**Background**

A specialist maker of training equipment supplies soccer clubs, schools and academies through dealers. Coaches need crosses, shots and long passes repeated exactly, which no player can do for a whole session. The product is a wheeled soccer ball launching machine. One coach tows it onto the pitch, aims it by hand and feeds it one ball at a time.

**Goals**

- Throw standard size 5 balls (216 to 223 mm, up to 0.45 kg) at any speed from 9 to 30 m/s.
- Give up to 8 turns a second of spin at 20 m/s, so that balls curve either way, dip or float. The spin axis is set in steps of 10° or finer.
- Aim through 35° from side to side and from level to 30° upward, without moving the machine.
- Turning the spin axis takes no more than 20 N of hand force.
- Run a three-hour session on one charge, at 24 V and a mean draw of 200 W.
- Hold its aim and stay on its feet when it fires.

**Constraints**

- 100 machines a year.
- At most 110 kg, towed by one person over grass, with 45 mm of ground clearance.
- It passes an 800 mm gate.
- Used outdoors, in rain and on wet turf.
- A stop control cuts all drive. Nothing restarts by itself, and moving parts come to rest within a minute, even with the power source unplugged.
- Dealers repair it with ordinary hand tools.
- This is a premium product: long life and repeatable shots come before price, but the volume doesn't pay for expensive tooling.

## Design

**What one shot does to the machine**

A 0.45 kg ball at 30 m/s carries ½ × 0.45 × 30² = 203 J. It gains this over 0.25 to 0.28 m, so the mean recoil is 730 to 810 N. I work with 730 N, to be confirmed by measurement. The impulse is 0.45 × 30 = 13.5 N s. These figures size the post, the clamps and the cart.

**Two wheels, each with its own speed**

An air cannon needs a compressor and gives no controlled spin. A single wheel against a fixed pad ties spin to speed. Two counter-rotating wheels set both: their mean speed throws the ball and their difference spins it. Eight turns a second on a ball squeezed to 165 mm needs 2π × 8 × 0.165 = 8.3 m/s of difference, so 15.8 and 24.2 m/s give the spin shot.

The wheels stand 508 mm apart and measure 343 mm at mid-face, which leaves the 165 mm gap. Their rubber treads are hollowed to a 114 mm radius to suit the ball. I estimate that the squeezed ball pushes each wheel outward with up to 1,600 N, also to be tested.

Each wheel has about 0.135 kg m². At 1,780 rpm (186 rad/s) the pair stores about 4.7 kJ, so a shot takes only some 4% of it.

**Direct drive, with bearings for the ball's push**

A belt would need tensioning and guarding. Instead each hub sits on its motor's shaft, with a key and one screw. The rated 1.25 N m at 186 rad/s gives 233 W a wheel, so the pair replaces 203 J in about half a second, friction aside.

The side load is the harder problem. The motor's nose reaches inside the wheel rim, which brings the front bearing within 38 mm of the wheel's middle. The 20 mm shaft sees 1,600 × 38 = 61 N m there, or 77 MPa. Doubled for the shoulder's notch, it stays below C45's 250 MPa or so in reversed bending. I buy the stator and rotor as a frameless kit and turn the housing around a 6204 and a 6202 bearing.

**Turning the spin axis without dropping the head**

The whole head rolls 90° each way on a 16 mm shaft under the ball path. A sprung pin holds it in a stainless arc with holes every 5°. The head weighs about 26 kg, 133 mm above the shaft, which makes 34 N m when it lies on its side. Pulling the pin would let it fall. An 850 N gas spring on a 36 mm lever leaves under 6 N m, or 13 N at the shell's end, before friction.

**A tall post or a moving battery box**

Rolled fully over, the head's low end hangs about 175 mm above the ground, where the battery box stands. Clearing the box and its handle would take a post some 200 mm taller, and the recoil's lever would grow with it. I put the box on two locking slides with 250 mm of travel. A removable pin stops the roll at 45.5° on that side until the box is run out.

**Elevation that locks itself**

A plain clamp could slip under recoil, which acts 283 mm above the elevation shaft: 730 × 0.283 = 207 N m. A 1/2-10 Acme screw works on a 240 mm yoke and can't be driven backward: its 4° thread locks above a friction of 0.07, and acetal on steel has about 0.2. Its shortest lever is 209 mm, so it takes about 1.0 kN, or nearly 1.1 kN with the head's own weight at full elevation. All of this comes end-on to one bearing. A plain 6000 has a static rating of about 2 kN, and makers advise less end load than that for so small a ball bearing. So two sealed angular-contact bearings of the same size sit back to back in the screw block. At their 30° angle only a third of the load, under 0.4 kN, counts against the static rating. Two collars on the screw end the travel at 0 and 35°. The price is 135 / 2.54 = 53 turns from end to end.

**Yaw by hand on a wide ring**

The shot loads the turntable with about 515 N m of tilt, so I use a 400 mm slewing ring rated for 2.4 kN m. The post swings by hand through 40°. A clamping lever then squeezes a fixed slotted sector between a bolt's head and a sliding sleeve, so the clamp puts no load on the ring.

At full roll the ball path lies 171 mm beside the yaw axis, and a shot twists the post with 730 × 0.171 = 125 N m. A star knob gives about 2.5 kN. At a friction of 0.15, two faces at 134 mm would then hold 100 N m, and the post could creep beyond about 53° of roll. The lever gives 5 kN, which holds 200 N m. That takes some 10 N m on the M10 thread, or about 140 N by hand near the lever's end.

**A cart that fires sideways**

The shot crosses the cart, so recoil pushes across the tyres and not along their rolling direction. The track is 600 mm. The mean recoil at 0.8 m exceeds the static tipping moment, but it lasts under 20 ms, so the cart should rock by a few millimetres and settle.

The steering arms and tie rods lie above the deck, out of the grass. Apart from the wheels and the lowered tow handle, the tongue hangs lowest, 52 mm up.

**Processes for a hundred a year**

- **Sand casting, A356:** post, spine and wheel hubs. Patterns are cheap, but the shapes need draft and 2.5 mm of stock on most machined faces. The thick ears on the post need chills, because only an 8 mm web feeds them.
- **Laser-cut plate and sheet:** deck, turntable, arcs, rings, panel and box. The boxes are folded channels with welded ends.
- **Vacuum forming, ABS:** the two shell halves, with 3° of draft on all but a narrow band at the seam. Injection tools for a 912 mm shell would never pay.
- **Turning and milling:** shafts, housings, bracket and screw block.
- **Rubber moulding:** the treads are cured onto grooved rims, then each wheel is balanced.

**Power, stopping and cables**

Two 12 V, 35 Ah sealed batteries in series hold 840 Wh against 600 Wh needed. When flat they give 21 V. 30 m/s needs 1,670 rpm, and a winding good for 1,800 at 24 V would fall short below about 22 V. So the motors are wound for 1,800 rpm at 21 V, and the drives are capped at 1,780. At 21 V the rated torque draws 25 A in all, which the 30 A fuse carries, as it does the 3.5 s of up to 40 A in a spin-up.
 The stop button drops a contactor, and a holding relay prevents a restart. The dropped contactor lays a 0.39 ohm resistor across the drives, which brakes the wheels without the battery. This winding brakes about a fifth more weakly than one for 24 V, and the estimate is 40 s to rest instead of 35 s. Two slack cables feed the head, with a keyed plug at each end.

**Assembly and service**

The cart comes first: deck, steering, slewing ring, slides, wheels and box. The post is built up with bracket, screw and panel, then screwed down. The head is built on its spine and hung on the roll shaft. The gas spring goes on with the head upright, where it needs only 3 mm of compression. To lift the head off, a dealer parts two plugs, the gas spring and one circlip.

**Check against the brief**

The model that follows doesn't yet have the parking brakes, the loading chamber, the exit guard, a yaw clamp sized for the peak recoil, seals on the drive covers and a separate feed for the contactor's coil, and they hold up its release.

- **Speed:** to be tested. The treads reach 32 m/s down to 21 V, which leaves little for slip. A shot slows the wheels by 2%, so slip beyond 4% calls for a faster winding and cap.
- **Spin:** 8 turns a second by calculation; slip is to be tested. Steps of 5°: met.
- **Aim:** met, 40° and 0 to 35°.
- **Roll force:** 13 N plus friction, to be tested with the loading chamber on. The spring gains about 3% per 10 °C, or 2.5 N here, so a hot day may pass 20 N and call for a handle further out.
- **Three hours:** 25 of 35 Ah nominal. Lead-acid gives less at this rate, some 27 Ah when new, so to be tested. Worn to 80% it would miss: larger batteries or earlier replacement must be settled.
- **Holding aim:** not shown for yaw. The clamp holds 200 N m against a mean of 125 to 139 N m at full roll, but a half-sine push would peak at 196 to 218 N m. It needs more force or a larger radius, sized on the measured peak. The elevation screw can't be driven backward. The life of the screw's bearings is to be tested.
- **Standing firm:** missed. With the post swung 20°, part of the recoil acts along the wheels, which are free to roll. A brake for both rear wheels has to be worked out and tested on a wet slope. How far the cart rocks is to be tested too.
- **Mass:** about 95 kg without parking brakes, loading chamber and exit guard, an estimate to be weighed; 15 kg are left for them. The pull over wet grass is to be tested.
- **Gate:** 716 mm over the axle ends with head and wheels straight. The loading chamber will reach out past them, so the width is to be checked again.
- **Clearance:** met, 52 mm on hard tyres.
- **Rain:** seals and gaskets are fitted to panel and motors; the drive covers have none yet and need them. All to be tested.
- **Stopping:** drive cut and no restart after the stop button, met. The 40 s to rest is to be tested. Missed if the battery plug is pulled at speed without the button: the turning wheels feed the contactor's coil through the drives and can hold it in. They then coast without the brake, and a plug put back drives them again. The coil needs its own fused core from the battery, through a third pole of the plug. Until then the stop button must be pressed first.
- **Hand tools:** met for exchanging whole units. Bearings and bushes need a press, so spare motors and screw blocks come with bearings fitted, and spare bushes with a draw bolt. Changing a drive means removing the head and both shell halves.
- **Life and repeatability:** not shown; tread wear and the spread of shots are to be tested.
- **Price:** not costed.

One hazard remains, so guarding is missed. An opening that admits a ball also admits an arm, and the nip lies 184 mm inside the inlet ring. The stop button and clear instructions are the only protection. A loading chamber with a lid and an inner sliding shutter, one always shut, and a captive pusher must close the inlet. The gas spring must be matched to its weight, and the machine must still pass the 800 mm gate. Both this chamber and a guard for the exit are still to be worked out.

design.py (build123d, millimetres) builds the pieces and their assembly, and ends with product, the parts list, where each made piece names the folder of its shop programs. Its other words: bodies: what moves as one, the first standing still; joins: how the copies of a body hold; joints: a tree, each at 0 in the pose drawn; stops: copies that meet at the end of a range; loops: pins that close a linkage; couples: gears, screws, belts and cables; rolls: how it runs on the floor; cables: drawn only; order: each copy with the way it comes from, and how far; show: about six seconds of the product at work; along: threaded on before the wire is fixed; yearly: how many are made in a year; spec: the ratings, loads, sizes and flows of such a product; drives: what moves each axis; tools: tool points with their payload. Part 1 of 4:

FILE: design.py
"""Soccer ball launcher: cart, turntable, post, elevation bracket and two-wheel head."""
import math
from collections import namedtuple
from functools import cache

from build123d import *


YAW, ELEVATION, ROLL = 4, 5, -45
YAW_SWING, ELEVATION_MOST, ROLL_SWING, STEER_SWING, HANDLE_RISE = 20, 35, 90, 22, 75

# Stock
PLATE, SHEET, BOX_SHEET, BEND_RELIEF = 4.76, 1.52, 1.9, 1
PITCH = {3: 0.5, 4: 0.7, 5: 0.8, 6: 1, 8: 1.25, 10: 1.5, 12: 1.75}
CLEAR = {3: 3.4, 4: 4.5, 5: 5.5, 6: 6.6, 8: 9}
TAP_DRILL = {3: 2.5, 4: 3.3, 5: 4.2, 6: 5, 8: 6.8, 10: 8.5}
PIN, PIN_FIT = 16, 15.96  # kingpins, axles and both aiming shafts share one size
BUSH_OD, BUSH_L, JOURNAL_BUSH_L, BUSH_FLANGE, BUSH_LIP = 18, 17, 12, 24, 1
NUT_THREAD, NUT_END, RUN_OUT = 12, 21, 2.8
WASHER_T = 2.5
BEARING_PRESS, DOWEL_PRESS = 0.01, 0.03

# Cart
TYRE_D, HUB_L = 265, 75
AXLE_X, AXLE_Z = 462, TYRE_D / 2
HUB_Y = 262.5  # inner end of a wheel's hub
DECK_TOP, DECK_T = 85, 19.05
DECK_LOW = DECK_TOP - DECK_T
DECK_R, DECK_END, DECK_WAIST, DECK_HALF = 228, 505, 165, 252
DECK_EYE, DECK_WINDOW = 236, (120, 210)  # lightening holes
KING_Y, UPRIGHT_T = 232, 25.4
AXLE_POST_W, AXLE_POST_R, AXLE_POST_PITCH = 64, 18, 40
AXLE_COLLAR = 22
COLLAR_L = HUB_Y - KING_Y - UPRIGHT_T / 2

# Steering; its linkage lies over the deck, out of the grass
SLEEVE_D, SLEEVE_FLANGE, SLEEVE_LOW, SLEEVE_TOP = 25, 34, DECK_LOW - 3, 100
KING_LOW, LINK_LOW, TONGUE_LOW = SLEEVE_LOW - BUSH_LIP, SLEEVE_TOP + BUSH_LIP + 0.2, 52
LINK_TOP, KING_JOURNAL = LINK_LOW + PLATE, LINK_LOW - KING_LOW
KING_HEAD, KING_TOP, KING_WASHER = 34, 88, (8.4, 24, 2)
DRIVE_SQUARE, DRIVE_L = 12.4, 4.2
TONGUE_PIN_HEAD, BRIDGE_BACK = 25, -76
ARM_L, ARM_ANGLE, ARM_R, ARM_TIP = 70, 14, 23, 11
TONGUE_X, TONGUE_ARM, TONGUE_PINS, TONGUE_TAIL = -480, 80, 14, 92
EAR_GAP, EAR_FROM, EAR_TO, EAR_TOP, EAR_R = 54.5, -44, -88, LINK_LOW - TONGUE_LOW, 10
TONGUE_HALF = EAR_GAP / 2 - PLATE
TIE_T, TIE_W, TIE_HOLE = 9.53, 20, 8.1
STOP_PIN, STOP_PIN_L, STEER_STOP_R = 12, 40, 62
HANDLE_X, HANDLE_Z = -68, 79
HANDLE_D, HANDLE_WALL, HANDLE_L, HANDLE_TAIL, HANDLE_NOSE = 28.575, 2.5, 950, 15, 20
HANDLE_PIN, HANDLE_PIN_L, EYE_WALL, EYE_L = 12, 60, 3.25, EAR_GAP - 1
BAR_D, BAR_WALL, BAR_L = 19.05, 2, 260
GRIP_D, GRIP_L = 42, 105

# Turntable
TABLE_D, TABLE_T = 457, 12.7
RING_OD, RING_ID, RING_H, RING_STEP, RING_SCREWS = 400, 320, 22, 3, 6
RING_PCD_IN, RING_PCD_OUT = 338, 382
TABLE_LOW = DECK_TOP + RING_H
TABLE_TOP = TABLE_LOW + TABLE_T
SECTOR_IN, SECTOR_OUT, SECTOR_T, SECTOR_SPAN, SECTOR_PCR, SECTOR_ANGLES = 116, 157, 6.35, 46, 147, (-41, -31, 31, 41)
SECTOR_SPACER = (6.4, 14, 5.5)  # the head of the clamp bolt runs between sector and deck, and so can't be lost
SECTOR_LOW = DECK_TOP + SECTOR_SPACER[2]
CLAMP_R, CLAMP_D, CLAMP_L, CLAMP_BORE, CLAMP_TURN = 134, 22, 38, 10.5, 180
CLAMP_BOLT_L, CLAMP_THREAD_L, CLAMP_NECK, CLAMP_HEAD = 60, 26, (10, 6), (24, 5)  # carriage bolt M10, DIN 603

# Post
POST_Y, PIVOT_H, POST_H, POST_W = -60, 398, 416, 115
POST_TOP_W, POST_SHOULDER = 58, 310  # the top tapers to clear the upright head at every elevation
WEB_BACK, WEB_T, CHANNEL_W, FOOT_T = -32, 8, 92, 15
FOOT_BACK, FOOT_FRONT, POST_NOSE, POST_WAIST = -100, 105, 20, (42, 190)
CAST_DRAFT, CAST_STOCK, CAST_FILLET = 1.5, 2.5, 4
JOURNAL_GAP, JOURNAL_FROM = 44, 376
SCREW_H, BLOCK_Y = 176, -52
LUG_IN, LUG_T, LUG_R = 25.25, 9.5, 14
WINDOW = (30, 54)
FOOT_SCREW_AT, LAND_SEAT, LAND_W, LAND_FROM, LAND_CUTTER = (29, 88), 10.5, 76, 76, 15.875
FOOT_STOCK = 6
FOOT_PINS, FOOT_PIN = [(-32, -52), (32, 56)], 8
RESISTOR_H, RESISTOR_HOLES, BRAKE_LEAD_AT = 85, [(18.5, -17.5), (-18.5, 17.5)], (-30, 70)

# Elevation screw
LEAD_D, LEAD, LEAD_END = 12.7, 2.54, 10
YOKE_L, YOKE_ANGLE = 240, 5
LEAD_NUT_D, TRUNNION = 28, 20
BLOCK_W, BLOCK_L, BLOCK_H, BLOCK_THROAT = 50, 28, 36, 21
STOP_COLLAR_D, STOP_COLLAR_L = 25, 10
THRUST_D, THRUST_NOSE, THRUST_L, THRUST_PIN, THRUST_PIN_Z, THRUST_PLAY = 20, 13.5, 13, 3, 7, 0.05
HANDWHEEL_D, HANDWHEEL_HUB, HANDWHEEL_BACK, SHAFT_FLAT = 100, 20, 50, 4.2

# Elevation bracket
ROLL_UP, HEAD_Y, BRACKET_T, BRACKET_R = 112, 100, 31.75, 18
BEARING_L, BEARING_TOP, LEG_FRONT, LEG_W, YOKE_LOW = 60, 14, 144, 20, -86
YOKE_SCREW, YOKE_DOWEL, YOKE_SPACER = (28, 28), (LEG_FRONT - LEG_W / 2, -76), (34, -196)
YOKE_NUT = (YOKE_L * math.sin(math.radians(YOKE_ANGLE)), -YOKE_L * math.cos(math.radians(YOKE_ANGLE)))
ELEVATION_SHAFT_L = JOURNAL_GAP + 2 * (JOURNAL_BUSH_L - BUSH_LIP)
ARC_R, ARC_W, ARC_T, ARC_STEP, ARC_SCREWS = 145, 18, 6.35, 5, (66, 90)
ARC_HOLE = (7.5, 6.3)  # longer across the arc, where the tolerances add up
BOX_STOP_HOLE, BOX_STOP_KNOB = 55, (16, 14)  # a pin in this hole ends the roll at 45.5 degrees, short of the battery box

# Counterbalance. A gas spring of 850 N between a stud over the roll shaft and one on the bracket's leg
# gives 27 to 34 N m x sin(roll) against the head's 28 to 34; what is left is under 6 N m, and the drag of spring and bushes takes most of that
STRUT_UP, STRUT_DOWN, STRUT_NOTCH = 36, 265, (100, 95)
STRUT_L, STRUT_STROKE, STRUT_ROD, STRUT_TUBE, STRUT_BODY = 304, 100, 10, 22, 153
STRUT_BALL, STRUT_RISE, STRUT_HEAD, STRUT_END, STRUT_THREAD = 13, 20, 20, 24, 15

# Head
BALL_UP, WHEEL_X = 171, 254
SPINE_W, SPINE_LOW, SPINE_SADDLE, SPINE_BEAM, SPINE_END, SPINE_WEB = 90, 22, 47, 207, 318, 8
MOTOR_SEAT, SPINE_TOP, SPINE_TIP = 89, 109, 300
ROLL_LUG_R, ROLL_GAP = 20, BEARING_L + 2 * BUSH_LIP + 0.4
SPINE_POCKET = [(92, 35), (188, 46), (198, 56), (198, 92), (189, 101), (128, 101), (92, 68)]
BUFFER_AT, BUFFER_D, BUFFER_H, BUFFER_STUD = (ARC_R, 31), 25, 20, 18
CLIP_GROOVE, CLIP_SLOT = 15.2, 1.1
DRIVE_AT, DRIVE_SIZE, DRIVE_PITCH = (158, 73), (66, 38, 22), 58
COVER_SCREWS = [(83, 36), (199, 47), (199, 102)]
COVER_SOCKETS, MOTOR_PLUG_DIP = [(108, 60), (176, 63)], 18

# Launch motor
MOTOR_D, MOTOR_L, NOSE_D, NOSE_L, MOTOR_PCD, CAP_PCD = 88, 51, 58, 61, 76, 79
FRONT_BEARING, REAR_BEARING, SCREW_BEARING = (20, 47, 14), (15, 35, 11), (10, 26, 8)  # 6204, 6202 and an angular-contact 7000, all with rubber seals
FRONT_SEAT, REAR_SEAT, STATOR_SEAT, MOTOR_ROOF = 37, -55, -20, -14
STATOR_D, ROTOR_BORE, ROTOR_L = 70, 40, 22
BORE_GROOVE = (49.5, 1.85)  # DIN 472
CAP_T, CAP_SPIGOT, CAP_BOSS = 8, 2.5, 44
SHAFT_TOP, KEY_W, KEY_L, KEY_Z, KEY_DEPTH = 91, 6, 22, 77, 3.5  # key to DIN 6885
SEAL_D, SEAL_NOSE, SEAL_LEAD_IN, SEAL_SLEEVE_L = 30, 27, 3.5, 12  # running face of a shaft seal to DIN 3760
LEAD_HOLE, LEAD_HOLE_Z, MOTOR_TURN = 10, -44, 30  # each motor is turned so that its lead points toward its drive

# Launch wheel; z counts from its middle
TREAD_D, TREAD_T, TREAD_W, TREAD_R, TREAD_EDGE = 343, 12.7, 100, 114, 4
RIM_R = TREAD_D / 2 - TREAD_T
RIM_T, RIM_LEDGE, HUB_WEB, HUB_BOSS, HUB_TOP = 10, 12.5, 7, 42, 10
RIM_GROOVES, RIM_GROOVE = (-36, -12, 12, 36), (2.5, 6)  # they key the bonded tread
HUB_WASHER_D = 32
HUB_LOW = FRONT_SEAT + FRONT_BEARING[2] + SEAL_SLEEVE_L + MOTOR_SEAT - BALL_UP

# Shell; z counts from the seam
SHELL_R, SHELL_WALL, SHELL_DRAFT, SHELL_EDGE, SHELL_BAND, BAND_DRAFT = 202, 3.3, 3, 12.7, 14, 1.2
UPPER_LOBE, LOWER_LOBE, BULGE, BULGE_R, BLEND_R = 84, 74, 74, 290, 120
OPENING_R, OPENING_LIP, COLLAR_BLEND, SEAM_GAP = 128, 4, 3, 0.6
SHELL_WINDOW = (2 * SPINE_TIP + 2, SPINE_W + 16, 8)
SHELL_SCREWS = [(sx * 309.5, sy * 32) for sx in (-1, 1) for sy in (-1, 1)]
CABLE_ENTRY, ENTRY_HOLE = (30, -145), 20
STRIP_T, STRIP_H, STRIP_FROM, SEAM_SCREW_Z, SEAM_SCREW_X, SEAM_ANGLES = 6, 26, 142, 7, 152, (-75, -28, 28, 75)
STRIP_R = SHELL_R - SHELL_WALL

# Chute; z counts from the ball path
CHUTE_Y, CHUTE_OD, INLET_D, EXIT_D = 184, 276, 232, 252
CHUTE_EAR, CHUTE_EAR_W, EAR_SPACER_D, EAR_SPACER_WALL = (238, -23), 22, 12.7, 3.5
STAY_AT, STAY_D, STAY_STUD = (80, -113), 12.7, 10
RAIL_R, RAIL_ANGLES, RAIL_D, RAIL_L = 122.5, (68, 112, 248, 292), 9.525, 125
STAY_L = CHUTE_Y - SPINE_W / 2
HEAD_CABLE, CABLE_TIE_Y = 8, -118

# Control panel; x and y lie in its face, y up from its lower edge
PANEL_H, PANEL_STANDOFF = 238, 60
PANEL_DEPTH = PANEL_STANDOFF + SHEET
GASKET_T, GASKET_SQUEEZE, GASKET_OUT, GASKET_IN = 5, 1.5, 2, 4
PANEL_WALL = PANEL_DEPTH - GASKET_T + GASKET_SQUEEZE
PANEL_HALF, PANEL_KNEE, PANEL_NECK, PANEL_SHOULDER, PANEL_TOP = 55.5, 62, 33, 124, 132
BUTTONS, KNOBS, KNOB_TAB = [(-23, 102), (23, 102)], [(-21, 58), (21, 58)], 7.8
PANEL_SCREWS = [(-47, 13), (47, 13), (-36, 84), (36, 84)]
TOP_SOCKETS, LOW_GLAND, GLAND_DEPTH, PANEL_HOLE = (-15.5, 15.5), -26, 19, 16.2
BOARD_SIZE, BOARD_AT, BOARD_PITCH, BOARD_T, BOARD_STANDOFF = (76, 52), (0, 32), (68, 44), 1.6, 8
BOARD_PLUGS = {"J7": (-24, 20), "J1": (-13, 20), "J6": (-2, 20), "J5": (10.5, 20), "J2": (23, 20), "J3": (-21, -20), "J4": (21, -20)}
RELAY_AT, RELAY_TAB, MINUS_AT = (0, 77), 22, (29, 70)
CLIP_AT, CLIP_REACH = (-8, 88), 12

# Battery box; z counts from its underside
BOX_X, BOX_W, BOX_H = 360, 225, 225
BOX_L = 312
LID_GAP, LID_SKIRT = 1, 38
SLIDE_L, SLIDE_W, SLIDE_H, SLIDE_Y = 250, 43, 19, 143  # the box runs out on two slides for the last of the roll to its side
SLIDE_BOLTS, SLIDE_SCREWS = (-95, 95), (-70, 25, 120)
SLIDE_WALL, SLIDE_BALL, SLIDE_GAP, SLIDE_TOP_T = 2, 3.5, 2.5, 8
SLIDE_LUG, SLIDE_LUG_H, SLIDE_LUG_Y = 4, 3, 9
BATTERY, BATTERY_X, BATTERY_GAP, TERMINAL = (195, 130, 160), 9, 14, (75, 35)  # group U1
STRAP_T, STRAP_SIZE, STRAP_PITCH = 3.04, (190, 44), 160
SOCKET_AT, SOCKET_D, SOCKET_L, PLUG_L = (-70, 175), 20, 20, 52
LATCH_Z, LATCH_REACH, LATCH_RIVETS, CATCH_RIVETS, RIVET_HOLE = 180, 19.4, (-10, -28), (8, 5.5), 3.1
CARRY_SPAN, CARRY_D, CARRY_H, CARRY_R = 116, 9.525, 36, 15

# Bought parts
CAP_HEAD = {3: (5.5, 3, 2.5), 4: (7, 4, 3), 5: (8.5, 5, 4), 6: (10, 6, 5), 8: (13, 8, 6)}  # diameter, height, key
BUTTON_HEAD = {3: (5.7, 1.65, 2), 4: (7.6, 2.2, 2.5), 5: (9.5, 2.75, 3), 6: (10.5, 3.3, 4), 8: (14, 4.4, 5)}
SUNK_HEAD = {5: (11.2, 3.1, 3), 6: (13.44, 3.72, 4)}
SHOULDER_SCREW = {8: (6, 11, 4.58, 2.6, 13, 5.5, 4), 12: (10, 16, 7.91, 3, 18, 8, 6)}  # thread and its length, neck and its length, head and its height, key
BOLT_HEAD = {5: (8, 3.5), 6: (10, 4)}  # across flats, height
LOCK_NUT = {6: (10, 5.2, 7), 12: (18, 10.8, 14.4)}  # across flats, height of the hexagon and in all
TYRE_W, TYRE_WALL, BEAD_D, BEAD_W, WHEEL_BEARING, RIM_BOLTS = 88, 7, 100, 55, (16, 35, 11), 78
STATOR_STACK, STATOR_BORE, END_TURNS, AIR_GAP, STATOR_SLOTS, ROTOR_POLES = 18, 51, 5, 0.6, 18, 20
PLUNGER_PIN, PLUNGER_TRAVEL, PLUNGER_HEX, PLUNGER_KNOB = 6, 6, 7, (25, 24)
SHOULDER_L, HANDWHEEL_SCREW, HANDWHEEL_RIM = 10, 8, 13
CLAMP_LEVER, CLAMP_HUB, CLAMP_INSERT, INSERT_THREAD = (78, 12), (21, 32), 15, 18
FOOT_WASHER = (8.4, 16, 1.6)
RESISTOR, RESISTOR_LUG, RESISTOR_LEAD, RESISTOR_REACH = (27, 65, 24), 2.5, 6, 38
JACK_FLANGE, JACK_BORE, JACK_TAIL, JACK_PINS, LEAD_PLUG_L, ELBOW = 4, 12, 10, 13, 32, (17, 22)
GLAND_H, GLAND_HEX, GLAND_NECK, GLAND_CABLE = 23, 5.5, 16.1, 10
BUTTON_TRAVEL, STOP_TRAVEL, STOP_HEAD, KNOB_TURN, KNOB_LIFT = 2.5, 4, 22, 300, 7
SWITCH_SEAL, SEAL_SQUEEZE, SCREW_SEAL = (20, 1), 0.2, (9, 0.8)
RELAY_SIZE, DRIVE_BASE, POST_LUG, MINUS_H, EAR_WASHER, POT_WASHER = 28, 3, 8, 16, (25, 2), (21, 1)
LATCH_PIVOT, BAIL_PIVOT, BAIL_END, BAIL_WIRE, LATCH_W = 7, (-6, 5), 22, 2.5, 20

UP, DOWN, SIDES = (0, 0, 1), (0, 0, -1), (-1, 1)
ON_FLOOR, HANGING = (Align.CENTER, Align.CENTER, Align.MIN), (Align.CENTER, Align.CENTER, Align.MAX)
Bore = namedtuple("Bore", "at along d depth tap tap_depth pitch ream sink flat", defaults=(0, 0, 0, False, 0, False))


def polar(radius, degrees):
    return radius * math.cos(math.radians(degrees)), radius * math.sin(math.radians(degrees))


def circle_of(diameter, count, start=0):
    return [polar(diameter / 2, start + k * 360 / count) for k in range(count)]


def tapped(at, along, size, length, through=False):
    """A metric thread of that length; a blind one is drilled three pitches deeper."""
    return Bore(at, along, TAP_DRILL[size], length + 3 * PITCH[size], size, length + 2 * PITCH[size] * through)


def cut_bores(bores):
    """Drills, taps and countersinks the part that is being built."""
    add([Plane(bore.at, z_dir=bore.along) * bore_room(*bore[2:]) for bore in bores], mode=Mode.SUBTRACT)


@cache
def bore_room(d, depth, tap, tap_depth, pitch, ream, sink, flat):
    wide = max(d, tap) / 2
    mouth = [(sink / 2, -3), (sink / 2, 0), (wide, sink / 2 - wide)] if sink else [(wide, -3)]
    thread = [(wide, tap_depth), (d / 2, tap_depth)] if tap else []
    with BuildPart() as room:
        revolve(outline([(0, -3), *mouth, *thread, (d / 2, depth), (0, depth + 0.3 * d * (not flat))], Plane.XZ), Axis.Z)
    return room.part


def contour(start, *lands, edge=0.5, inside=False):
    """Radius and z along a turned face. A land is a diameter, its end, and the chamfers at its two ends if they aren't edge."""
    points, way = [], -1 if inside else 1
    for k, (d, end, *edges) in enumerate(lands):
        low, high = edges or (edge, edge)
        low *= k == 0 or way * (d - lands[k - 1][0]) > 2 * low
        high *= k == len(lands) - 1 or way * (d - lands[k + 1][0]) > 2 * high
        points += [(d / 2 - way * low, start), (d / 2, start + low)] if low else [(d / 2, start)]
        points += [(d / 2, end - high), (d / 2 - way * high, end)] if high else [(d / 2, end)]
        start = end
    return points


def half_section(outside, inside=None):
    """The sketch that a turned piece is revolved from."""
    with BuildSketch(Plane.XZ) as section:
        Polygon(*outside, *(inside or [(0, outside[0][1]), (0, outside[-1][1])])[::-1], align=None)
    return section.sketch


def outline(corners, plane=Plane.XY):
    """A polygon; a corner's third number is its radius."""
    turn = sum(a[0] * b[1] - a[1] * b[0] for a, b in zip(corners, [*corners[1:], corners[0]]))
    with BuildSketch(plane) as sketch:
        Polygon(*[c[:2] for c in (corners if turn > 0 else corners[::-1])], align=None)
        for x, y, radius in (c for c in corners if len(c) > 2):
            fillet(sketch.vertices().sort_by_distance((x, y, 0))[0], radius)
    return sketch.sketch


def mirrored(half):
    """Corners of the right half, joined by those of the left."""
    return [*half, *[(-c[0], *c[1:]) for c in half[::-1]]]


def tray_sides(corners, sheet):
    """For each wall of a folded tray: its corner of the flat floor, the ends of its bend, its outward way, and how far it runs on into each corner."""
    points = [Vector(*c) for c in corners]
    ways = [(b - a).normalized() for a, b in zip(points, points[1:] + points[:1])]
    outs = [Vector(w.Y, -w.X) for w in ways]
    turns = [math.tan(math.radians(ways[k - 1].get_angle(ways[k])) / 2) for k in range(len(points))]
    floor = [p + (ways[k] * turns[k] - outs[k]) * 2 * sheet for k, p in enumerate(points)]
    runs = [sheet * turn + BEND_RELIEF - 0.15 for turn in turns]
    return [(floor[k - 1], floor[k - 1] + ways[k - 1] * BEND_RELIEF, floor[k] - ways[k - 1] * BEND_RELIEF, outs[k - 1], runs[k - 1], runs[k]) for k in range(len(points))]


def tray(corners, depth, sheet):
    """A floor with walls folded up all round, on a radius of one thickness."""
    sides = tray_sides(corners, sheet)
    with BuildPart() as folded:
        extrude(outline([(a.X, a.Y) for a, *_ in sides]), sheet)
        for _, a, b, out, before, after in sides:
            way, length = (b - a).normalized(), (b - a).length
            with BuildSketch(Plane(b + Vector(0, 0, 2 * sheet), x_dir=out, z_dir=-way)):
                Circle(2 * sheet)
                Circle(sheet, mode=Mode.SUBTRACT)
                Rectangle(2 * sheet, 2 * sheet, align=(Align.MIN, Align.MAX), mode=Mode.INTERSECT)
            extrude(amount=length)
            with BuildSketch(Plane(a + out * sheet - way * before + Vector(0, 0, 2 * sheet), x_dir=way, z_dir=out)):
                Rectangle(before + length + after, depth - 2 * sheet, align=Align.MIN)
            extrude(amount=sheet)
    return folded.part


def box_corners(width, length):
    return [(-width / 2, -length / 2), (width / 2, -length / 2), (width / 2, length / 2), (-width / 2, length / 2)]


def nut_reach(elevation):
    """Distance and slope from the screw block to the lead nut."""
    y, z = polar(YOKE_L, YOKE_ANGLE + elevation - 90)
    y, z = y - BLOCK_Y, z + PIVOT_H - SCREW_H
    return math.hypot(y, z), math.degrees(math.atan2(z, y))


def strut_length(roll):
    return math.dist(polar(STRUT_UP, 90 - roll), (0, -STRUT_DOWN))


# ---------------------------------------------------------------- cart

STEER_STOP = polar(STEER_STOP_R, STEER_SWING + math.degrees(math.asin((TONGUE_HALF + STOP_PIN / 2) / STEER_STOP_R)))
STEER_STOPS = [(TONGUE_X + STEER_STOP[0], side * STEER_STOP[1]) for side in (-1, 1)]
PIVOTS = [(-AXLE_X, -KING_Y), (-AXLE_X, KING_Y), (TONGUE_X, 0)]
AXLE_POST_SCREWS = [(AXLE_X + dx * AXLE_POST_PITCH / 2, side * KING_Y) for side in (-1, 1) for dx in (-1, 1)]
SECTOR_SCREWS = [polar(SECTOR_PCR, a - 90) for a in SECTOR_ANGLES]
SLIDE_SEATS = [(BOX_X + x, side * SLIDE_Y) for side in SIDES for x in SLIDE_SCREWS]
DECK_BORES = [
    *[Bore((*at, DECK_T), DOWN, SLEEVE_D, DECK_T + 2, ream=True) for at in PIVOTS],
    *[Bore((*at, DECK_T), DOWN, STOP_PIN, DECK_T + 1) for at in STEER_STOPS],
    *[Bore((*at, DECK_T), DOWN, CLEAR[8], DECK_T + 1) for at in AXLE_POST_SCREWS],
    *[Bore((*at, DECK_T), DOWN, CLEAR[6], DECK_T + 1) for at in circle_of(RING_PCD_IN, RING_SCREWS)],
    *[tapped((*at, DECK_T), DOWN, 6, DECK_T, True) for at in SECTOR_SCREWS],
    *[tapped((*at, DECK_T), DOWN, 5, 12) for at in SLIDE_SEATS],
]


@cache
def make_deck():
    flare = [(DECK_END, DECK_HALF, 20), (AXLE_X - 40, DECK_HALF, 20), (AXLE_X - 90, DECK_WAIST, 60)]
    nose = [(110 - AXLE_X, DECK_WAIST - 15, 70), (22 - AXLE_X, DECK_HALF + 4, 20), (-26 - AXLE_X, DECK_HALF + 4, 22), (-DECK_END, 60, 60)]
    side = [*flare, (0, DECK_WAIST), *nose]
    with BuildPart() as deck:
        with BuildSketch() as plan:
            add(outline([*side, *[(c[0], -c[1], *c[2:]) for c in side[::-1]]]))
            Circle(DECK_R)
            fillet([v for v in plan.vertices() if abs(math.hypot(v.X, v.Y) - DECK_R) < 0.01], 120)
            Circle(DECK_EYE / 2, mode=Mode.SUBTRACT)
            with Locations((BOX_X, 0)):
                RectangleRounded(*DECK_WINDOW, 30, mode=Mode.SUBTRACT)
        extrude(amount=DECK_T)
        cut_bores(DECK_BORES)
    return deck.part


AXLE_POST_H = AXLE_Z - DECK_TOP
AXLE_POST_BORES = [tapped((dx * AXLE_POST_PITCH / 2, -AXLE_POST_H, UPRIGHT_T / 2), (0, 1, 0), 8, 19) for dx in (-1, 1)]


def axle_post_outline():
    return outline(mirrored([(AXLE_POST_W / 2, -AXLE_POST_H), (AXLE_POST_W / 2, -20, 20), (AXLE_POST_R - 3, AXLE_POST_R, 14)]))


@cache
def make_axle_post():
    with BuildPart() as post:
        extrude(axle_post_outline(), UPRIGHT_T)
        with Locations((0, 0, UPRIGHT_T)):
            CounterSinkHole(PIN / 2, PIN / 2 + 0.5, counter_sink_angle=90)
        cut_bores(AXLE_POST_BORES)
    return post.part


AXLE_IN, AXLE_OUT = -COLLAR_L - UPRIGHT_T + 0.5, HUB_L - 0.5
STUB_AXLE = contour(AXLE_IN - NUT_END, (NUT_THREAD, AXLE_IN, 1.2, 0), (PIN_FIT, -COLLAR_L), (AXLE_COLLAR, 0), (PIN_FIT, AXLE_OUT), (NUT_THREAD, AXLE_OUT + NUT_END, 0, 1.2))
CENTRE_HOLE = 4


def cut_centre_hole(shape):
    with Locations((0, 0, shape[-1][1])):
        Cone(0, CENTRE_HOLE / 2, CENTRE_HOLE / 2 * math.sqrt(3), align=HANGING, mode=Mode.SUBTRACT)


@cache
def make_stub_axle():
    with BuildPart() as axle:
        revolve(half_section(STUB_AXLE), Axis.Z)
        cut_centre_hole(STUB_AXLE)
    return axle.part


KINGPIN = contour(0, (PIN_FIT, KING_JOURNAL), (KING_HEAD, KING_TOP, 0.5, 2))
KINGPIN_THREAD = tapped((0, 0, 0), UP, 8, 17)
KINGPIN_BORES = [Bore((0, UPRIGHT_T / 2, AXLE_Z - KING_LOW), (0, -1, 0), PIN, UPRIGHT_T + 2, ream=True, sink=PIN + 1)]
TONGUE_PIN = contour(-DRIVE_L - NUT_END, (NUT_THREAD, -DRIVE_L, 1.2, 0), (PIN_FIT, KING_JOURNAL), (TONGUE_PIN_HEAD, LINK_LOW - TONGUE_LOW, 0.5, 1))


def cut_flats(across, low, high, count=2):
    with Locations((0, 0, low)):
        with PolarLocations(across / 2 + 10, count, 90):
            Box(20, 60, high - low, align=ON_FLOOR, mode=Mode.SUBTRACT)


@cache
def make_kingpin():
    with BuildPart() as pin:
        revolve(half_section(KINGPIN), Axis.Z)
        cut_flats(UPRIGHT_T, KING_JOURNAL, KING_TOP)  # they seat the stub axle and clock the steering arm
        cut_bores([KINGPIN_THREAD, *KINGPIN_BORES])
    return pin.part


@cache
def make_tongue_pin():
    with BuildPart() as pin:
        revolve(half_section(TONGUE_PIN), Axis.Z)
        cut_flats(DRIVE_SQUARE, -DRIVE_L, 0, 4)
    return pin.part


SLEEVE = contour(0, (SLEEVE_FLANGE, DECK_LOW - SLEEVE_LOW), (SLEEVE_D + 0.04, SLEEVE_TOP - SLEEVE_LOW))
SLEEVE_BORE = contour(0, (BUSH_OD, SLEEVE_TOP - SLEEVE_LOW), inside=True)


@cache
def make_pivot_sleeve():
    with BuildPart() as sleeve:
        revolve(half_section(SLEEVE, SLEEVE_BORE), Axis.Z)
    return sleeve.part


def flatted_hole(d, width, height):
    with BuildSketch() as hole:
        Circle(d / 2 + 0.1)
        Rectangle(width + 0.2, height + 0.2, mode=Mode.INTERSECT)
    return hole.sketch


ARM_PIN = polar(ARM_L, ARM_ANGLE)


@cache
def make_steering_arm():
    lean = math.degrees(math.acos((ARM_R - ARM_TIP) / ARM_L))
    with BuildPart() as arm:
        with BuildSketch():
            Circle(ARM_R)
            with Locations(ARM_PIN):
                Circle(ARM_TIP)
            ends = [(polar(ARM_R, ARM_ANGLE + s * lean), Vector(*ARM_PIN) + Vector(*polar(ARM_TIP, ARM_ANGLE + s * lean))) for s in (-1, 1)]
            Polygon(*ends[0], *ends[1][::-1], align=None)
            add(flatted_hole(KING_HEAD, 2 * KING_HEAD, UPRIGHT_T), mode=Mode.SUBTRACT)
            with Locations(ARM_PIN):
                Circle(3.1, mode=Mode.SUBTRACT)
        extrude(amount=PLATE)
    return arm.part


HANDLE_PIVOT_H = HANDLE_Z - TONGUE_LOW
TONGUE_BORES = [Bore((HANDLE_X, -EAR_GAP / 2 - PLATE, HANDLE_PIVOT_H), (0, 1, 0), d, depth) for d, depth in ((10.1, EAR_GAP + 2 * PLATE + 1), (HANDLE_PIN + 0.1, PLATE + 1))]


def tongue_floor():
    with BuildSketch() as floor:
        Rectangle(-EAR_TO, 2 * TONGUE_HALF, align=(Align.MAX, Align.CENTER))
        Circle(TONGUE_HALF)
        Circle(TONGUE_PIN_HEAD / 2 + 0.25, mode=Mode.SUBTRACT)
        with Locations((EAR_FROM + 2.5, TONGUE_HALF), (EAR_FROM + 2.5, -TONGUE_HALF)):
            SlotOverall(12, 5, rotation=90, mode=Mode.SUBTRACT)  # bend reliefs
    return floor.sketch


@cache
def make_tongue():
    with BuildPart() as tongue:
        with BuildSketch(Plane.YZ.offset(EAR_TO)) as channel:
            Rectangle(EAR_GAP + 2 * PLATE, EAR_TOP, align=(Align.CENTER, Align.MIN))
            fillet(channel.vertices().group_by(Axis.Y)[0], 2 * PLATE)
            with Locations((0, PLATE)):
                RectangleRounded(EAR_GAP, 2 * EAR_TOP, PLATE, align=(Align.CENTER, Align.MIN), mode=Mode.SUBTRACT)
            Rectangle(2 * TONGUE_HALF, 4 * PLATE, mode=Mode.SUBTRACT)
        extrude(amount=EAR_FROM - EAR_TO)
        fillet(tongue.edges().filter_by(Axis.Y).group_by(Axis.Z)[-1].group_by(Axis.X)[0], EAR_R)
        extrude(tongue_floor(), PLATE)
        cut_bores(TONGUE_BORES)
    return tongue.part


@cache
def make_tongue_bridge():
    """It closes the tongue into a fork round its pivot; its tail works the tie rods, and its notch stops the raised handle."""
    cos, sin = polar(1, HANDLE_RISE)
    stop, half, notch = HANDLE_X + (HANDLE_D / 2 - cos * (EAR_TOP - HANDLE_PIVOT_H)) / sin, (EAR_GAP + PLATE) / 2, 30
    with BuildPart() as bridge:
        with BuildSketch():
            side = [(BRIDGE_BACK, half, 2), (EAR_FROM, half), (EAR_FROM / 2, TONGUE_HALF), (TONGUE_TAIL, TONGUE_HALF, 8)]
            add(outline([*side, *[(c[0], -c[1], *c[2:]) for c in side[::-1]]]))
            add(flatted_hole(PIN, DRIVE_SQUARE, DRIVE_SQUARE), mode=Mode.SUBTRACT)
            with Locations((TONGUE_ARM, TONGUE_PINS), (TONGUE_ARM, -TONGUE_PINS)):
                Circle(3.1, mode=Mode.SUBTRACT)
            with Locations((stop, 0)):
                SlotOverall(2 * notch, notch, align=(Align.MAX, Align.CENTER), mode=Mode.SUBTRACT)
        extrude(amount=PLATE)
    return bridge.part


TIE_FROM, TIE_TO = (TONGUE_X + TONGUE_ARM, TONGUE_PINS), (ARM_PIN[0] - AXLE_X, KING_Y - ARM_PIN[1])
TIE_L = math.dist(TIE_FROM, TIE_TO)
TIE_BORES = [Bore((x, 0, TIE_T), DOWN, TIE_HOLE, TIE_T + 1) for x in (0, TIE_L)]


@cache
def make_tie_rod():
    with BuildPart() as rod:
        with BuildSketch():
            with Locations((TIE_L / 2, 0)):
                SlotCenterToCenter(TIE_L, TIE_W)
        extrude(amount=TIE_T)
        cut_bores(TIE_BORES)
    return rod.part


HANDLE_REACH = HANDLE_L - HANDLE_TAIL - HANDLE_NOSE
HANDLE_DROOP = math.degrees(math.asin((HANDLE_Z - GRIP_D / 2) / HANDLE_REACH))
HANDLE_BORES = [Bore((x, -HANDLE_D / 2, 0), (0, 1, 0), BAR_D, HANDLE_D + 1) for x in (0, -HANDLE_REACH)]


@cache
def make_tow_tube():
    with BuildPart() as tube:
        with BuildSketch(Plane.YZ.offset(HANDLE_TAIL)):
            Circle(HANDLE_D / 2)
            Circle(HANDLE_D / 2 - HANDLE_WALL, mode=Mode.SUBTRACT)
        extrude(amount=-HANDLE_L)
        cut_bores(HANDLE_BORES)
    return tube.part


@cache
def make_tow_bar():
    with BuildPart() as bar:
        Cylinder(BAR_D / 2, BAR_L)
        Hole(BAR_D / 2 - BAR_WALL)
    return bar.part


@cache
def make_handle_eye():
    with BuildPart() as eye:
        Cylinder(BAR_D / 2, EYE_L)
        Hole(BAR_D / 2 - EYE_WALL)
    return eye.part


# ---------------------------------------------------------------- turntable and its clamp

FOOT_SCREWS = [(sx * FOOT_SCREW_AT[0], sy * FOOT_SCREW_AT[1]) for sy in SIDES for sx in SIDES]
TABLE_BORES = [
    *[Bore((*at, TABLE_T), DOWN, CLEAR[6], TABLE_T + 1, sink=13.5) for at in circle_of(RING_PCD_OUT, RING_SCREWS, 30)],
    Bore((0, -CLAMP_R, TABLE_T), DOWN, CLAMP_D, TABLE_T + 2, ream=True),
    *[tapped((x, POST_Y + y, TABLE_T), DOWN, 8, TABLE_T, True) for x, y in FOOT_SCREWS],
    *[Bore((x, POST_Y + y, TABLE_T), DOWN, FOOT_PIN - DOWEL_PRESS, TABLE_T + 2, ream=True) for x, y in FOOT_PINS],
]


@cache
def make_turntable():
    with BuildPart() as table:
        Cylinder(TABLE_D / 2, TABLE_T, align=ON_FLOOR)
        cut_bores(TABLE_BORES)
    return table.part


def ring_sector(inner, outer, span, wider=0):
    """A piece of a ring, span degrees to each side of -y, and wider by so much at each end."""
    apex = wider / math.sin(math.radians(span))
    with BuildSketch() as sector:
        Circle(outer)
        Circle(inner, mode=Mode.SUBTRACT)
        add(outline([(0, apex), *[(x, y + apex) for x, y in (polar(2 * outer, side * span - 90) for side in SIDES)]]), mode=Mode.INTERSECT)
    return sector.sketch


@cache
def make_yaw_sector():
    """The clamping lever squeezes it between the bolt's head and the sleeve; the ends of its slot stop the bolt's square neck."""
    half = CLAMP_NECK[0] / 2
    with BuildPart() as sector:
        with BuildSketch() as flat:
            add(ring_sector(SECTOR_IN, SECTOR_OUT, SECTOR_SPAN))
            fillet(flat.vertices(), 5)
            add(ring_sector(CLAMP_R - half - 0.3, CLAMP_R + half + 0.3, YAW_SWING, half + 0.05), mode=Mode.SUBTRACT)
            with Locations(*SECTOR_SCREWS):
                Circle(CLEAR[6] / 2, mode=Mode.SUBTRACT)
        extrude(amount=SECTOR_T)
    return sector.part


CLAMP_SLEEVE, CLAMP_HOLE = contour(0, (CLAMP_D - 0.06, CLAMP_L)), contour(0, (CLAMP_BORE, CLAMP_L), edge=0, inside=True)


@cache
def make_clamp_sleeve():
    """It slides in the turntable, so that the clamp puts no load on the slewing ring."""
    with BuildPart() as sleeve:
        revolve(half_section(CLAMP_SLEEVE, CLAMP_HOLE), Axis.Z)
    return sleeve.part


# ---------------------------------------------------------------- post and elevation

BACKWARD, FORWARD = (0, -1, 0), (0, 1, 0)
WEB_FRONT = WEB_BACK + WEB_T
BOARD_HOLES = [(sx * BOARD_PITCH[0] / 2, sy * BOARD_PITCH[1] / 2) for sx in (-1, 1) for sy in (-1, 1)]
POST_BORES = [
    Bore((-POST_W / 2, 0, PIVOT_H), (1, 0, 0), BUSH_OD, POST_W, ream=True),
    Bore((-LUG_IN - LUG_T, BLOCK_Y, SCREW_H), (1, 0, 0), 8.1, 2 * (LUG_IN + LUG_T) + 1),
    *[Bore((*at, 0), UP, CLEAR[8], FOOT_T) for at in FOOT_SCREWS],
    Bore((0, -CLAMP_R - POST_Y, 0), UP, CLAMP_D + 1, FOOT_T + 1),
    *[Bore((*at, 0), UP, FOOT_PIN + 0.2, FOOT_T + 1) for at in FOOT_PINS],
    *[tapped((x, WEB_BACK, PANEL_H + y), FORWARD, 4, 10) for x, y in (*PANEL_SCREWS, (RELAY_AT[0], RELAY_AT[1] + RELAY_TAB))],
    *[tapped((BOARD_AT[0] + x, WEB_BACK, PANEL_H + BOARD_AT[1] + y), FORWARD, 3, WEB_T, True) for x, y in BOARD_HOLES],
    tapped((MINUS_AT[0], WEB_BACK, PANEL_H + MINUS_AT[1]), FORWARD, 4, WEB_T, True),
    tapped((CLIP_AT[0] - CLIP_REACH, WEB_BACK, CLIP_AT[1]), FORWARD, 4, WEB_T, True),
    *[tapped((x, WEB_BACK, RESISTOR_H + z), FORWARD, 4, WEB_T, True) for x, z in RESISTOR_HOLES],
    Bore((BRAKE_LEAD_AT[0], WEB_BACK, PANEL_H + BRAKE_LEAD_AT[1]), FORWARD, LEAD_HOLE, WEB_T + 1),
]


def drafted(corners, start, end, taper=CAST_DRAFT, grow=0):
    """A prism along y that narrows from start to end; corners are x and z."""
    way = 1 if end > start else -1
    with BuildPart() as prism:
        with BuildSketch():
            add(outline([(x, -way * z, *radius) for x, z, *radius in corners]))
            if grow:
                offset(amount=grow, kind=Kind.INTERSECTION)
        extrude(amount=abs(end - start), taper=taper)
    return Plane((0, start, 0), x_dir=(1, 0, 0), z_dir=(0, way, 0)) * prism.part


def cast_pocket(corners, floor, mouth):
    """The sand of a pocket with those corners on its floor: drafted, with a fillet round the floor."""
    with BuildPart() as sand:
        add(drafted(corners, mouth, floor, grow=abs(mouth - floor) * math.tan(math.radians(CAST_DRAFT))))
        fillet(sand.faces().sort_by(Axis.Y)[0 if mouth > floor else -1].edges(), CAST_FILLET - 1)
    return sand.part


@cache
def post_casting():
    """The post as it leaves the sand; it parts at the back of the web."""
    low, half = -FOOT_STOCK, POST_W / 2
    with BuildPart() as side_view:
        with BuildSketch(Plane.YZ):
            with BuildLine():
                Polyline((FOOT_FRONT, FOOT_T + 3), (FOOT_FRONT, low - 1), (FOOT_BACK, low - 1), (FOOT_BACK, FOOT_T + 1), (WEB_BACK - 24, FOOT_T + 5))
                RadiusArc((WEB_BACK - 24, FOOT_T + 5), (WEB_BACK, FOOT_T + 31), -28)
                Polyline((WEB_BACK, FOOT_T + 31), (WEB_BACK, POST_H + 1), (POST_NOSE - 12, POST_H + 1))
                RadiusArc((POST_NOSE - 12, POST_H + 1), (POST_NOSE, POST_H - 14), 16)
                ThreePointArc((POST_NOSE, POST_H - 14), POST_WAIST, (FOOT_FRONT, FOOT_T + 3))
            make_face()
        extrude(amount=POST_W, both=True)
    face = mirrored([(half, low), (half, POST_SHOULDER, 60), (POST_TOP_W / 2, POST_H, 8)])
    throat = JOURNAL_GAP / 2 - CAST_STOCK - 1
    channel = mirrored([(CHANNEL_W / 2, FOOT_T, 5), (CHANNEL_W / 2, POST_SHOULDER, 50), (CHANNEL_W / 2 - 12, JOURNAL_FROM - 22, 20), (throat, JOURNAL_FROM + 4, 8), (throat, POST_H + 20)])
    with BuildPart() as casting:
        add(drafted(face, WEB_BACK, FOOT_FRONT + 1))
        add(drafted(face, WEB_BACK, FOOT_BACK - 1))
        add(side_view.part, mode=Mode.INTERSECT)
        add(cast_pocket(channel, WEB_FRONT, FOOT_FRONT + 5), mode=Mode.SUBTRACT)
        add(cast_pocket(mirrored([(CHANNEL_W / 2, FOOT_T, 5), (CHANNEL_W / 2, 80, 5)]), WEB_BACK, FOOT_BACK - 5), mode=Mode.SUBTRACT)
        for side in (-1, 1):  # the ears of the screw block
            x0, x1 = side * (LUG_IN - CAST_STOCK), side * (LUG_IN + LUG_T + CAST_STOCK)
            add(drafted([(x0, SCREW_H - LUG_R), (x1, SCREW_H - LUG_R), (x1, SCREW_H + LUG_R), (x0, SCREW_H + LUG_R)], WEB_BACK, BLOCK_Y - LUG_R))
        fillet(casting.edges().filter_by(lambda e: abs(e.center().Y - WEB_BACK) < 0.01 and abs(e.center().Z - SCREW_H) < LUG_R + 1 and abs(e.center().X) < CHANNEL_W / 2), 3)
        chamfer(casting.edges().filter_by(Axis.X).filter_by(lambda e: abs(e.center().Y - BLOCK_Y + LUG_R) < 0.01 and e.center().Z > 100), 7)
        window = mirrored([(WINDOW[0] / 2, SCREW_H + 2 - WINDOW[1] / 2, 8), (WINDOW[0] / 2, SCREW_H + 2 + WINDOW[1] / 2, 8)])
        add(drafted(window, WEB_FRONT + 1, WEB_BACK - 1, 2 * CAST_DRAFT), mode=Mode.SUBTRACT)
    return casting.part


@cache
def make_post():
    with BuildPart() as post:
        add(post_casting())
        Box(2 * POST_W, 400, 20, align=HANGING, mode=Mode.SUBTRACT)  # the foot is milled flat
        with Locations((0, WEB_FRONT + 4, JOURNAL_FROM - 20)):
            Box(JOURNAL_GAP, 80, 80, align=(Align.CENTER, Align.MIN, Align.MIN), mode=Mode.SUBTRACT)
        with Locations((0, WEB_BACK - 1, SCREW_H)):
            Box(2 * LUG_IN, 50, 4 * LUG_R, align=(Align.CENTER, Align.MAX, Align.CENTER), mode=Mode.SUBTRACT)
            with Locations((LUG_IN + LUG_T + 5, 0, 0), (-LUG_IN - LUG_T - 5, 0, 0)):
                Box(10, 50, 4 * LUG_R, align=(Align.CENTER, Align.MAX, Align.CENTER), mode=Mode.SUBTRACT)
        for way in SIDES:  # lands of the foot's screws
            with BuildSketch(Plane((0, way * LAND_FROM, LAND_SEAT + LAND_CUTTER / 2), x_dir=(1, 0, 0), z_dir=(0, way, 0))):
                SlotCenterToCenter(LAND_W, LAND_CUTTER)
            extrude(amount=FOOT_FRONT, mode=Mode.SUBTRACT)
        cut_bores(POST_BORES)
    return post.part


# The bracket and the yoke plates are drawn flat: their x is the shot, their y is up
LEG_BACK, INDEX_Y = LEG_FRONT - LEG_W, ROLL_UP - ARC_R
STRUT_SEAT = (HEAD_Y + SPINE_W / 2, ROLL_UP - STRUT_DOWN)
SHAFT_PIN_WAY = (*polar(1, -45), 0)
BRACKET_BORES = [
    Bore((HEAD_Y - BEARING_L / 2, ROLL_UP, BRACKET_T / 2), (1, 0, 0), BUSH_OD, BEARING_L + 2, ream=True, sink=BUSH_OD + 1),
    Bore((LEG_FRONT, INDEX_Y, BRACKET_T / 2), (-1, 0, 0), 10.5, LEG_W + 5, 12, LEG_W + 3, 1.5),
    Bore((*polar(BRACKET_R, 135), BRACKET_T / 2), SHAFT_PIN_WAY, 5, 2 * BRACKET_R + 1),
    tapped((*STRUT_SEAT, BRACKET_T / 2), (-1, 0, 0), 10, STRUT_SEAT[0] - LEG_BACK, True),
]


def bracket_outline():
    back, front, neck = HEAD_Y - BEARING_L / 2, HEAD_Y + BEARING_L / 2, ROLL_UP - ROLL_LUG_R - 4
    top, low = Vector(*polar(BRACKET_R, 135)), Vector(*polar(BRACKET_R, -45))
    pad, stud = STRUT_SEAT
    with BuildSketch() as side:
        add(outline([(top.X, top.Y), (low.X, low.Y), (low.X + 72, low.Y + 72, 20), (LEG_BACK, low.Y + 72, 16), (LEG_BACK, stud - 14, 5), (pad, stud - 14, 5),
                     (pad, stud + 12), (LEG_FRONT, stud + 20, 30),
                     (LEG_FRONT, neck - 18, 10), (front, neck - 4, 9), (front, ROLL_UP + BEARING_TOP), (back, ROLL_UP + BEARING_TOP), (back, neck - 2, 9), (top.X + 60, top.Y + 60, 30)]))
        Circle(BRACKET_R)
    return side.sketch


@cache
def make_elevation_bracket():
    with BuildPart() as bracket:
        extrude(bracket_outline(), BRACKET_T)
        with Locations((0, 0, BRACKET_T)):
            CounterSinkHole(PIN / 2, PIN / 2 + 0.5, counter_sink_angle=90)
        with Locations(YOKE_SCREW):
            Hole(CLEAR[6] / 2)
        with Locations(YOKE_DOWEL):
            Hole((FOOT_PIN - DOWEL_PRESS) / 2)
        cut_bores(BRACKET_BORES)
    return bracket.part


YOKE_BORES = [Bore((*at, PLATE), DOWN, d, PLATE + 2, ream=True) for at, d in (((0, 0), PIN), (YOKE_NUT, TRUNNION), (YOKE_DOWEL, FOOT_PIN))]


@cache
def make_yoke_plate():
    y, z = YOKE_NUT
    with BuildPart() as plate:
        with BuildSketch():
            add(outline([(-BRACKET_R, 8, 22), (32, 48, 12), (46, 20, 20), (58, -60, 25), (LEG_FRONT + 2, -64, 10), (LEG_FRONT + 2, YOKE_LOW, 14),
                         (y + 14, z - 18, 18), (y - 17, z - 18, 14), (-BRACKET_R, -60, 100)]))
            add(outline([(8, -62, 10), (112, -92, 8), (24, -196, 8)]), mode=Mode.SUBTRACT)
            with Locations(YOKE_SCREW, YOKE_SPACER):
                Circle(CLEAR[6] / 2, mode=Mode.SUBTRACT)
        extrude(amount=PLATE)
        cut_bores(YOKE_BORES)
    return plate.part


SPACER, SPACER_HOLE = contour(0, (14, BRACKET_T)), contour(0, (CLEAR[6], BRACKET_T), edge=0, inside=True)


@cache
def make_yoke_spacer():
    with BuildPart() as spacer:
        revolve(half_section(SPACER, SPACER_HOLE), Axis.Z)
    return spacer.part


ELEVATION_SHAFT = contour(-ELEVATION_SHAFT_L / 2, (PIN_FIT, ELEVATION_SHAFT_L / 2), edge=1)
ELEVATION_SHAFT_BORES = [Bore((-PIN / 2, 0, 0), (1, 0, 0), 5, PIN + 1)]


@cache
def make_elevation_shaft():
    with BuildPart() as shaft:
        revolve(half_section(ELEVATION_SHAFT), Axis.Z)
        cut_centre_hole(ELEVATION_SHAFT)
        cut_bores(ELEVATION_SHAFT_BORES)
    return shaft.part


NUT_HALF = BRACKET_T / 2 - 0.15
LEAD_NUT = contour(-NUT_HALF - PLATE, (TRUNNION - 0.1, -NUT_HALF), (LEAD_NUT_D, NUT_HALF), (TRUNNION - 0.1, NUT_HALF + PLATE))
LEAD_NUT_BORES = [Bore((-LEAD_NUT_D / 2, 0, 0), (1, 0, 0), 10.2, LEAD_NUT_D + 10, LEAD_D, LEAD_NUT_D + 6, LEAD)]  # 1/2-10 Acme


@cache
def make_lead_nut():
    with BuildPart() as nut:
        revolve(half_section(LEAD_NUT), Axis.Z)
        cut_bores(LEAD_NUT_BORES)
    return nut.part


BLOCK_SEAT = SCREW_BEARING[1] - BEARING_PRESS
BLOCK_BORES = [tapped((side * BLOCK_W / 2, 0, BLOCK_L / 2), (-side, 0, 0), 6, BLOCK_W / 2 - BLOCK_THROAT / 2, True) for side in (-1, 1)]


def block_outline():
    return outline([(*c, 4) for c in box_corners(BLOCK_W, BLOCK_H)])


@cache
def make_screw_block():
    with BuildPart() as block:
        extrude(block_outline(), BLOCK_L)
        Hole(BLOCK_THROAT / 2)
        with Locations(Plane.XY.offset(BLOCK_L), -Plane.XY):  # seats of two 7000 bearings, the wide faces of their outer rings inward
            CounterSinkHole(BLOCK_SEAT / 2, BLOCK_SEAT / 2 + 0.5, SCREW_BEARING[2], 90)
        cut_bores(BLOCK_BORES)
    return block.part

THRUST_COLLAR, THRUST_HOLE = contour(0, (THRUST_NOSE, 1.5), (THRUST_D, THRUST_L)), contour(0, (LEAD_END + 0.02, THRUST_L), edge=0.3, inside=True)
THRUST_BORES = [Bore((0, THRUST_D / 2, THRUST_PIN_Z), BACKWARD, THRUST_PIN, THRUST_D + 1)]


@cache
def make_thrust_collar():
    """It hands the recoil from the lead screw to the rear bearing's inner ring."""
    with BuildPart() as collar:
        revolve(half_section(THRUST_COLLAR, THRUST_HOLE), Axis.Z)
        cut_bores(THRUST_BORES)
    return collar.part


ROLL_GROOVE, ROLL_END = SPINE_W / 2 + 0.1, SPINE_W / 2 + 4
ROLL_SHAFT = contour(-ROLL_END, (PIN_FIT, -ROLL_GROOVE - CLIP_SLOT, 1, 0), (CLIP_GROOVE, -ROLL_GROOVE), (PIN_FIT, ROLL_GROOVE, 0, 0), (CLIP_GROOVE, ROLL_GROOVE + CLIP_SLOT), (PIN_FIT, ROLL_END, 0, 1))


@cache
def make_roll_shaft():
    with BuildPart() as shaft:
        revolve(half_section(ROLL_SHAFT), Axis.Z)
        cut_centre_hole(ROLL_SHAFT)
    return shaft.part


# ---------------------------------------------------------------- head

TIP_SEAT = BALL_UP - LOWER_LOBE + SHELL_WALL
SEAT_FROM, GAP_FLOOR, BUFFER_SEAT = SPINE_BEAM + 1.5, SPINE_LOW + CAST_STOCK, BRACKET_T / 2 + BUFFER_H
MOTOR_SCREWS = circle_of(MOTOR_PCD, 4, 45)
SPINE_BORES = [
    Bore((0, -SPINE_W / 2, 0), FORWARD, PIN, SPINE_W + 2, ream=True, sink=PIN + 1),
    *[tapped((sx * STAY_AT[0], sy * SPINE_W / 2, BALL_UP + STAY_AT[1]), (0, -sy, 0), 6, STAY_STUD + 2) for sx in SIDES for sy in SIDES],
    *[tapped((sx * ARC_R, SPINE_W / 2, z), BACKWARD, 5, 12) for sx in SIDES for z in ARC_SCREWS],
    *[tapped((sx * x, -SPINE_W / 2, z), FORWARD, 4, 8) for sx in SIDES for x, z in COVER_SCREWS],
    *[tapped((sx * DRIVE_AT[0] + dx * DRIVE_PITCH / 2, -SPINE_WEB / 2, DRIVE_AT[1]), FORWARD, 4, SPINE_WEB, True) for sx in SIDES for dx in SIDES],
    *[tapped((sx * BUFFER_AT[0], BUFFER_AT[1], BUFFER_SEAT), UP, 6, BUFFER_STUD + 2) for sx in SIDES],
    *[tapped((*at, TIP_SEAT), UP, 5, SPINE_TOP - TIP_SEAT, True) for at in SHELL_SCREWS],
    *[Bore((sx * WHEEL_X + x, y, SPINE_TOP), DOWN, CLEAR[5], SPINE_TOP - MOTOR_SEAT + 1) for sx in SIDES for x, y in circle_of(MOTOR_PCD, 4, 45 - sx * MOTOR_TURN)],
    tapped((0, SPINE_W / 2, STRUT_UP), BACKWARD, 10, STRUT_THREAD + 2.5),
]


@cache
def spine_casting():
    """The spine as it leaves the sand: an I beam that parts in the middle of its web."""
    top, seat, flank = SPINE_TOP + CAST_STOCK + 1, MOTOR_SEAT - CAST_STOCK - 1, SPINE_W / 2 + CAST_STOCK
    side = mirrored([(ROLL_LUG_R, -ROLL_LUG_R, ROLL_LUG_R - 1), (ROLL_LUG_R, SPINE_LOW, CAST_FILLET), (60, SPINE_LOW, 100), (SPINE_BEAM, 38, 6), (SPINE_BEAM, seat, CAST_FILLET),
                     (SPINE_TIP - 1, seat, CAST_FILLET), (SPINE_TIP - 1, TIP_SEAT - CAST_STOCK - 1, CAST_FILLET), (SPINE_END + 1, TIP_SEAT - CAST_STOCK - 1, CAST_FILLET),
                     (SPINE_END + 1, top, CAST_FILLET), (126, top, 20), (55, SPINE_SADDLE, 40)])
    rib = (ARC_R - 10, ARC_R + 10)  # the index arc and the buffer are screwed to it
    inner = [SPINE_POCKET[0], (rib[0], 40), (rib[0], SPINE_POCKET[5][1] - 1), (SPINE_POCKET[5][0] - 1, SPINE_POCKET[5][1] - 1), SPINE_POCKET[6]]
    outer = [(rib[1], 42), *SPINE_POCKET[1:5], (rib[1], SPINE_POCKET[4][1])]
    with BuildPart() as casting:
        for way in SIDES:
            add(drafted(side, 0, way * flank, 1.2))
            for corners, face in ((SPINE_POCKET, -1), (inner, 1), (outer, 1)):
                add(cast_pocket([(way * x, z, CAST_FILLET) for x, z in corners], face * SPINE_WEB / 2, face * (flank + 1)), mode=Mode.SUBTRACT)
    return casting.part


def buffer_seat(side):
    with BuildSketch() as seat:
        with Locations((side * BUFFER_AT[0], BUFFER_AT[1] + BUFFER_D / 2)):
            SlotCenterToCenter(BUFFER_D, BUFFER_D + 1, rotation=90)
    return seat.sketch


@cache
def make_spine():
    with BuildPart() as spine:
        add(spine_casting())
        Box(3 * SPINE_END, SPINE_W, 3 * SPINE_TOP, mode=Mode.INTERSECT)  # both flanks are milled flat
        with Locations((0, 0, GAP_FLOOR)):
            Box(200, ROLL_GAP, 60, align=HANGING, mode=Mode.SUBTRACT)  # between the roll lugs
        for way in SIDES:
            extrude(buffer_seat(way), BUFFER_SEAT, mode=Mode.SUBTRACT)
            with Locations((way * (SEAT_FROM + 100), 0, MOTOR_SEAT), (way * (SPINE_TIP + 100), 0, TIP_SEAT), (way * (SEAT_FROM + 100), 0, SPINE_TOP + 20)):
                Box(200, 2 * SPINE_W, 20, align=HANGING, mode=Mode.SUBTRACT)
            with Locations((way * WHEEL_X, 0, MOTOR_SEAT)):
                Hole(NOSE_D / 2)
                with Locations(Plane.XY.reverse()):
                    CounterSinkHole(NOSE_D / 2, NOSE_D / 2 + 0.7, 2, 90)
        cut_bores(SPINE_BORES)
    return spine.part


ARC_BORES = [Bore((sx * ARC_R, y, 0), UP, CLEAR[5], ARC_T + 1, sink=11.3) for sx in SIDES for y in ARC_SCREWS]


@cache
def make_index_arc():
    with BuildPart() as arc:
        with BuildSketch():
            Circle(ARC_R + ARC_W / 2)
            Circle(ARC_R - ARC_W / 2, mode=Mode.SUBTRACT)
            Rectangle(4 * ARC_R, 2 * ARC_R, align=(Align.CENTER, Align.MIN), mode=Mode.SUBTRACT)
            with Locations((ARC_R, 0), (-ARC_R, 0)):
                Rectangle(ARC_W, ARC_SCREWS[1], align=(Align.CENTER, Align.MIN))
                with Locations((0, ARC_SCREWS[1])):
                    Circle(ARC_W / 2)
            with PolarLocations(ARC_R, 2 * ROLL_SWING // ARC_STEP + 1, 180, 2 * ROLL_SWING, endpoint=True):
                SlotOverall(*ARC_HOLE, mode=Mode.SUBTRACT)
        extrude(amount=ARC_T)
        cut_bores(ARC_BORES)
    return arc.part


CLIP_SEAT = FRONT_SEAT + FRONT_BEARING[2]
HOUSING = contour(-MOTOR_L, (MOTOR_D, 0), (NOSE_D - 0.04, SPINE_TOP - MOTOR_SEAT), (NOSE_D - 1, NOSE_L))
HOUSING_BORE = contour(-MOTOR_L, (STATOR_D + 0.05, STATOR_SEAT), (STATOR_D - 2, MOTOR_ROOF, 0, 0), (41, FRONT_SEAT), (FRONT_BEARING[1] - BEARING_PRESS, CLIP_SEAT, 0, 0),
                       (BORE_GROOVE[0], CLIP_SEAT + BORE_GROOVE[1]), (FRONT_BEARING[1], NOSE_L, 0, 0.5), inside=True)
CAP_SCREWS = circle_of(CAP_PCD, 4, 45)
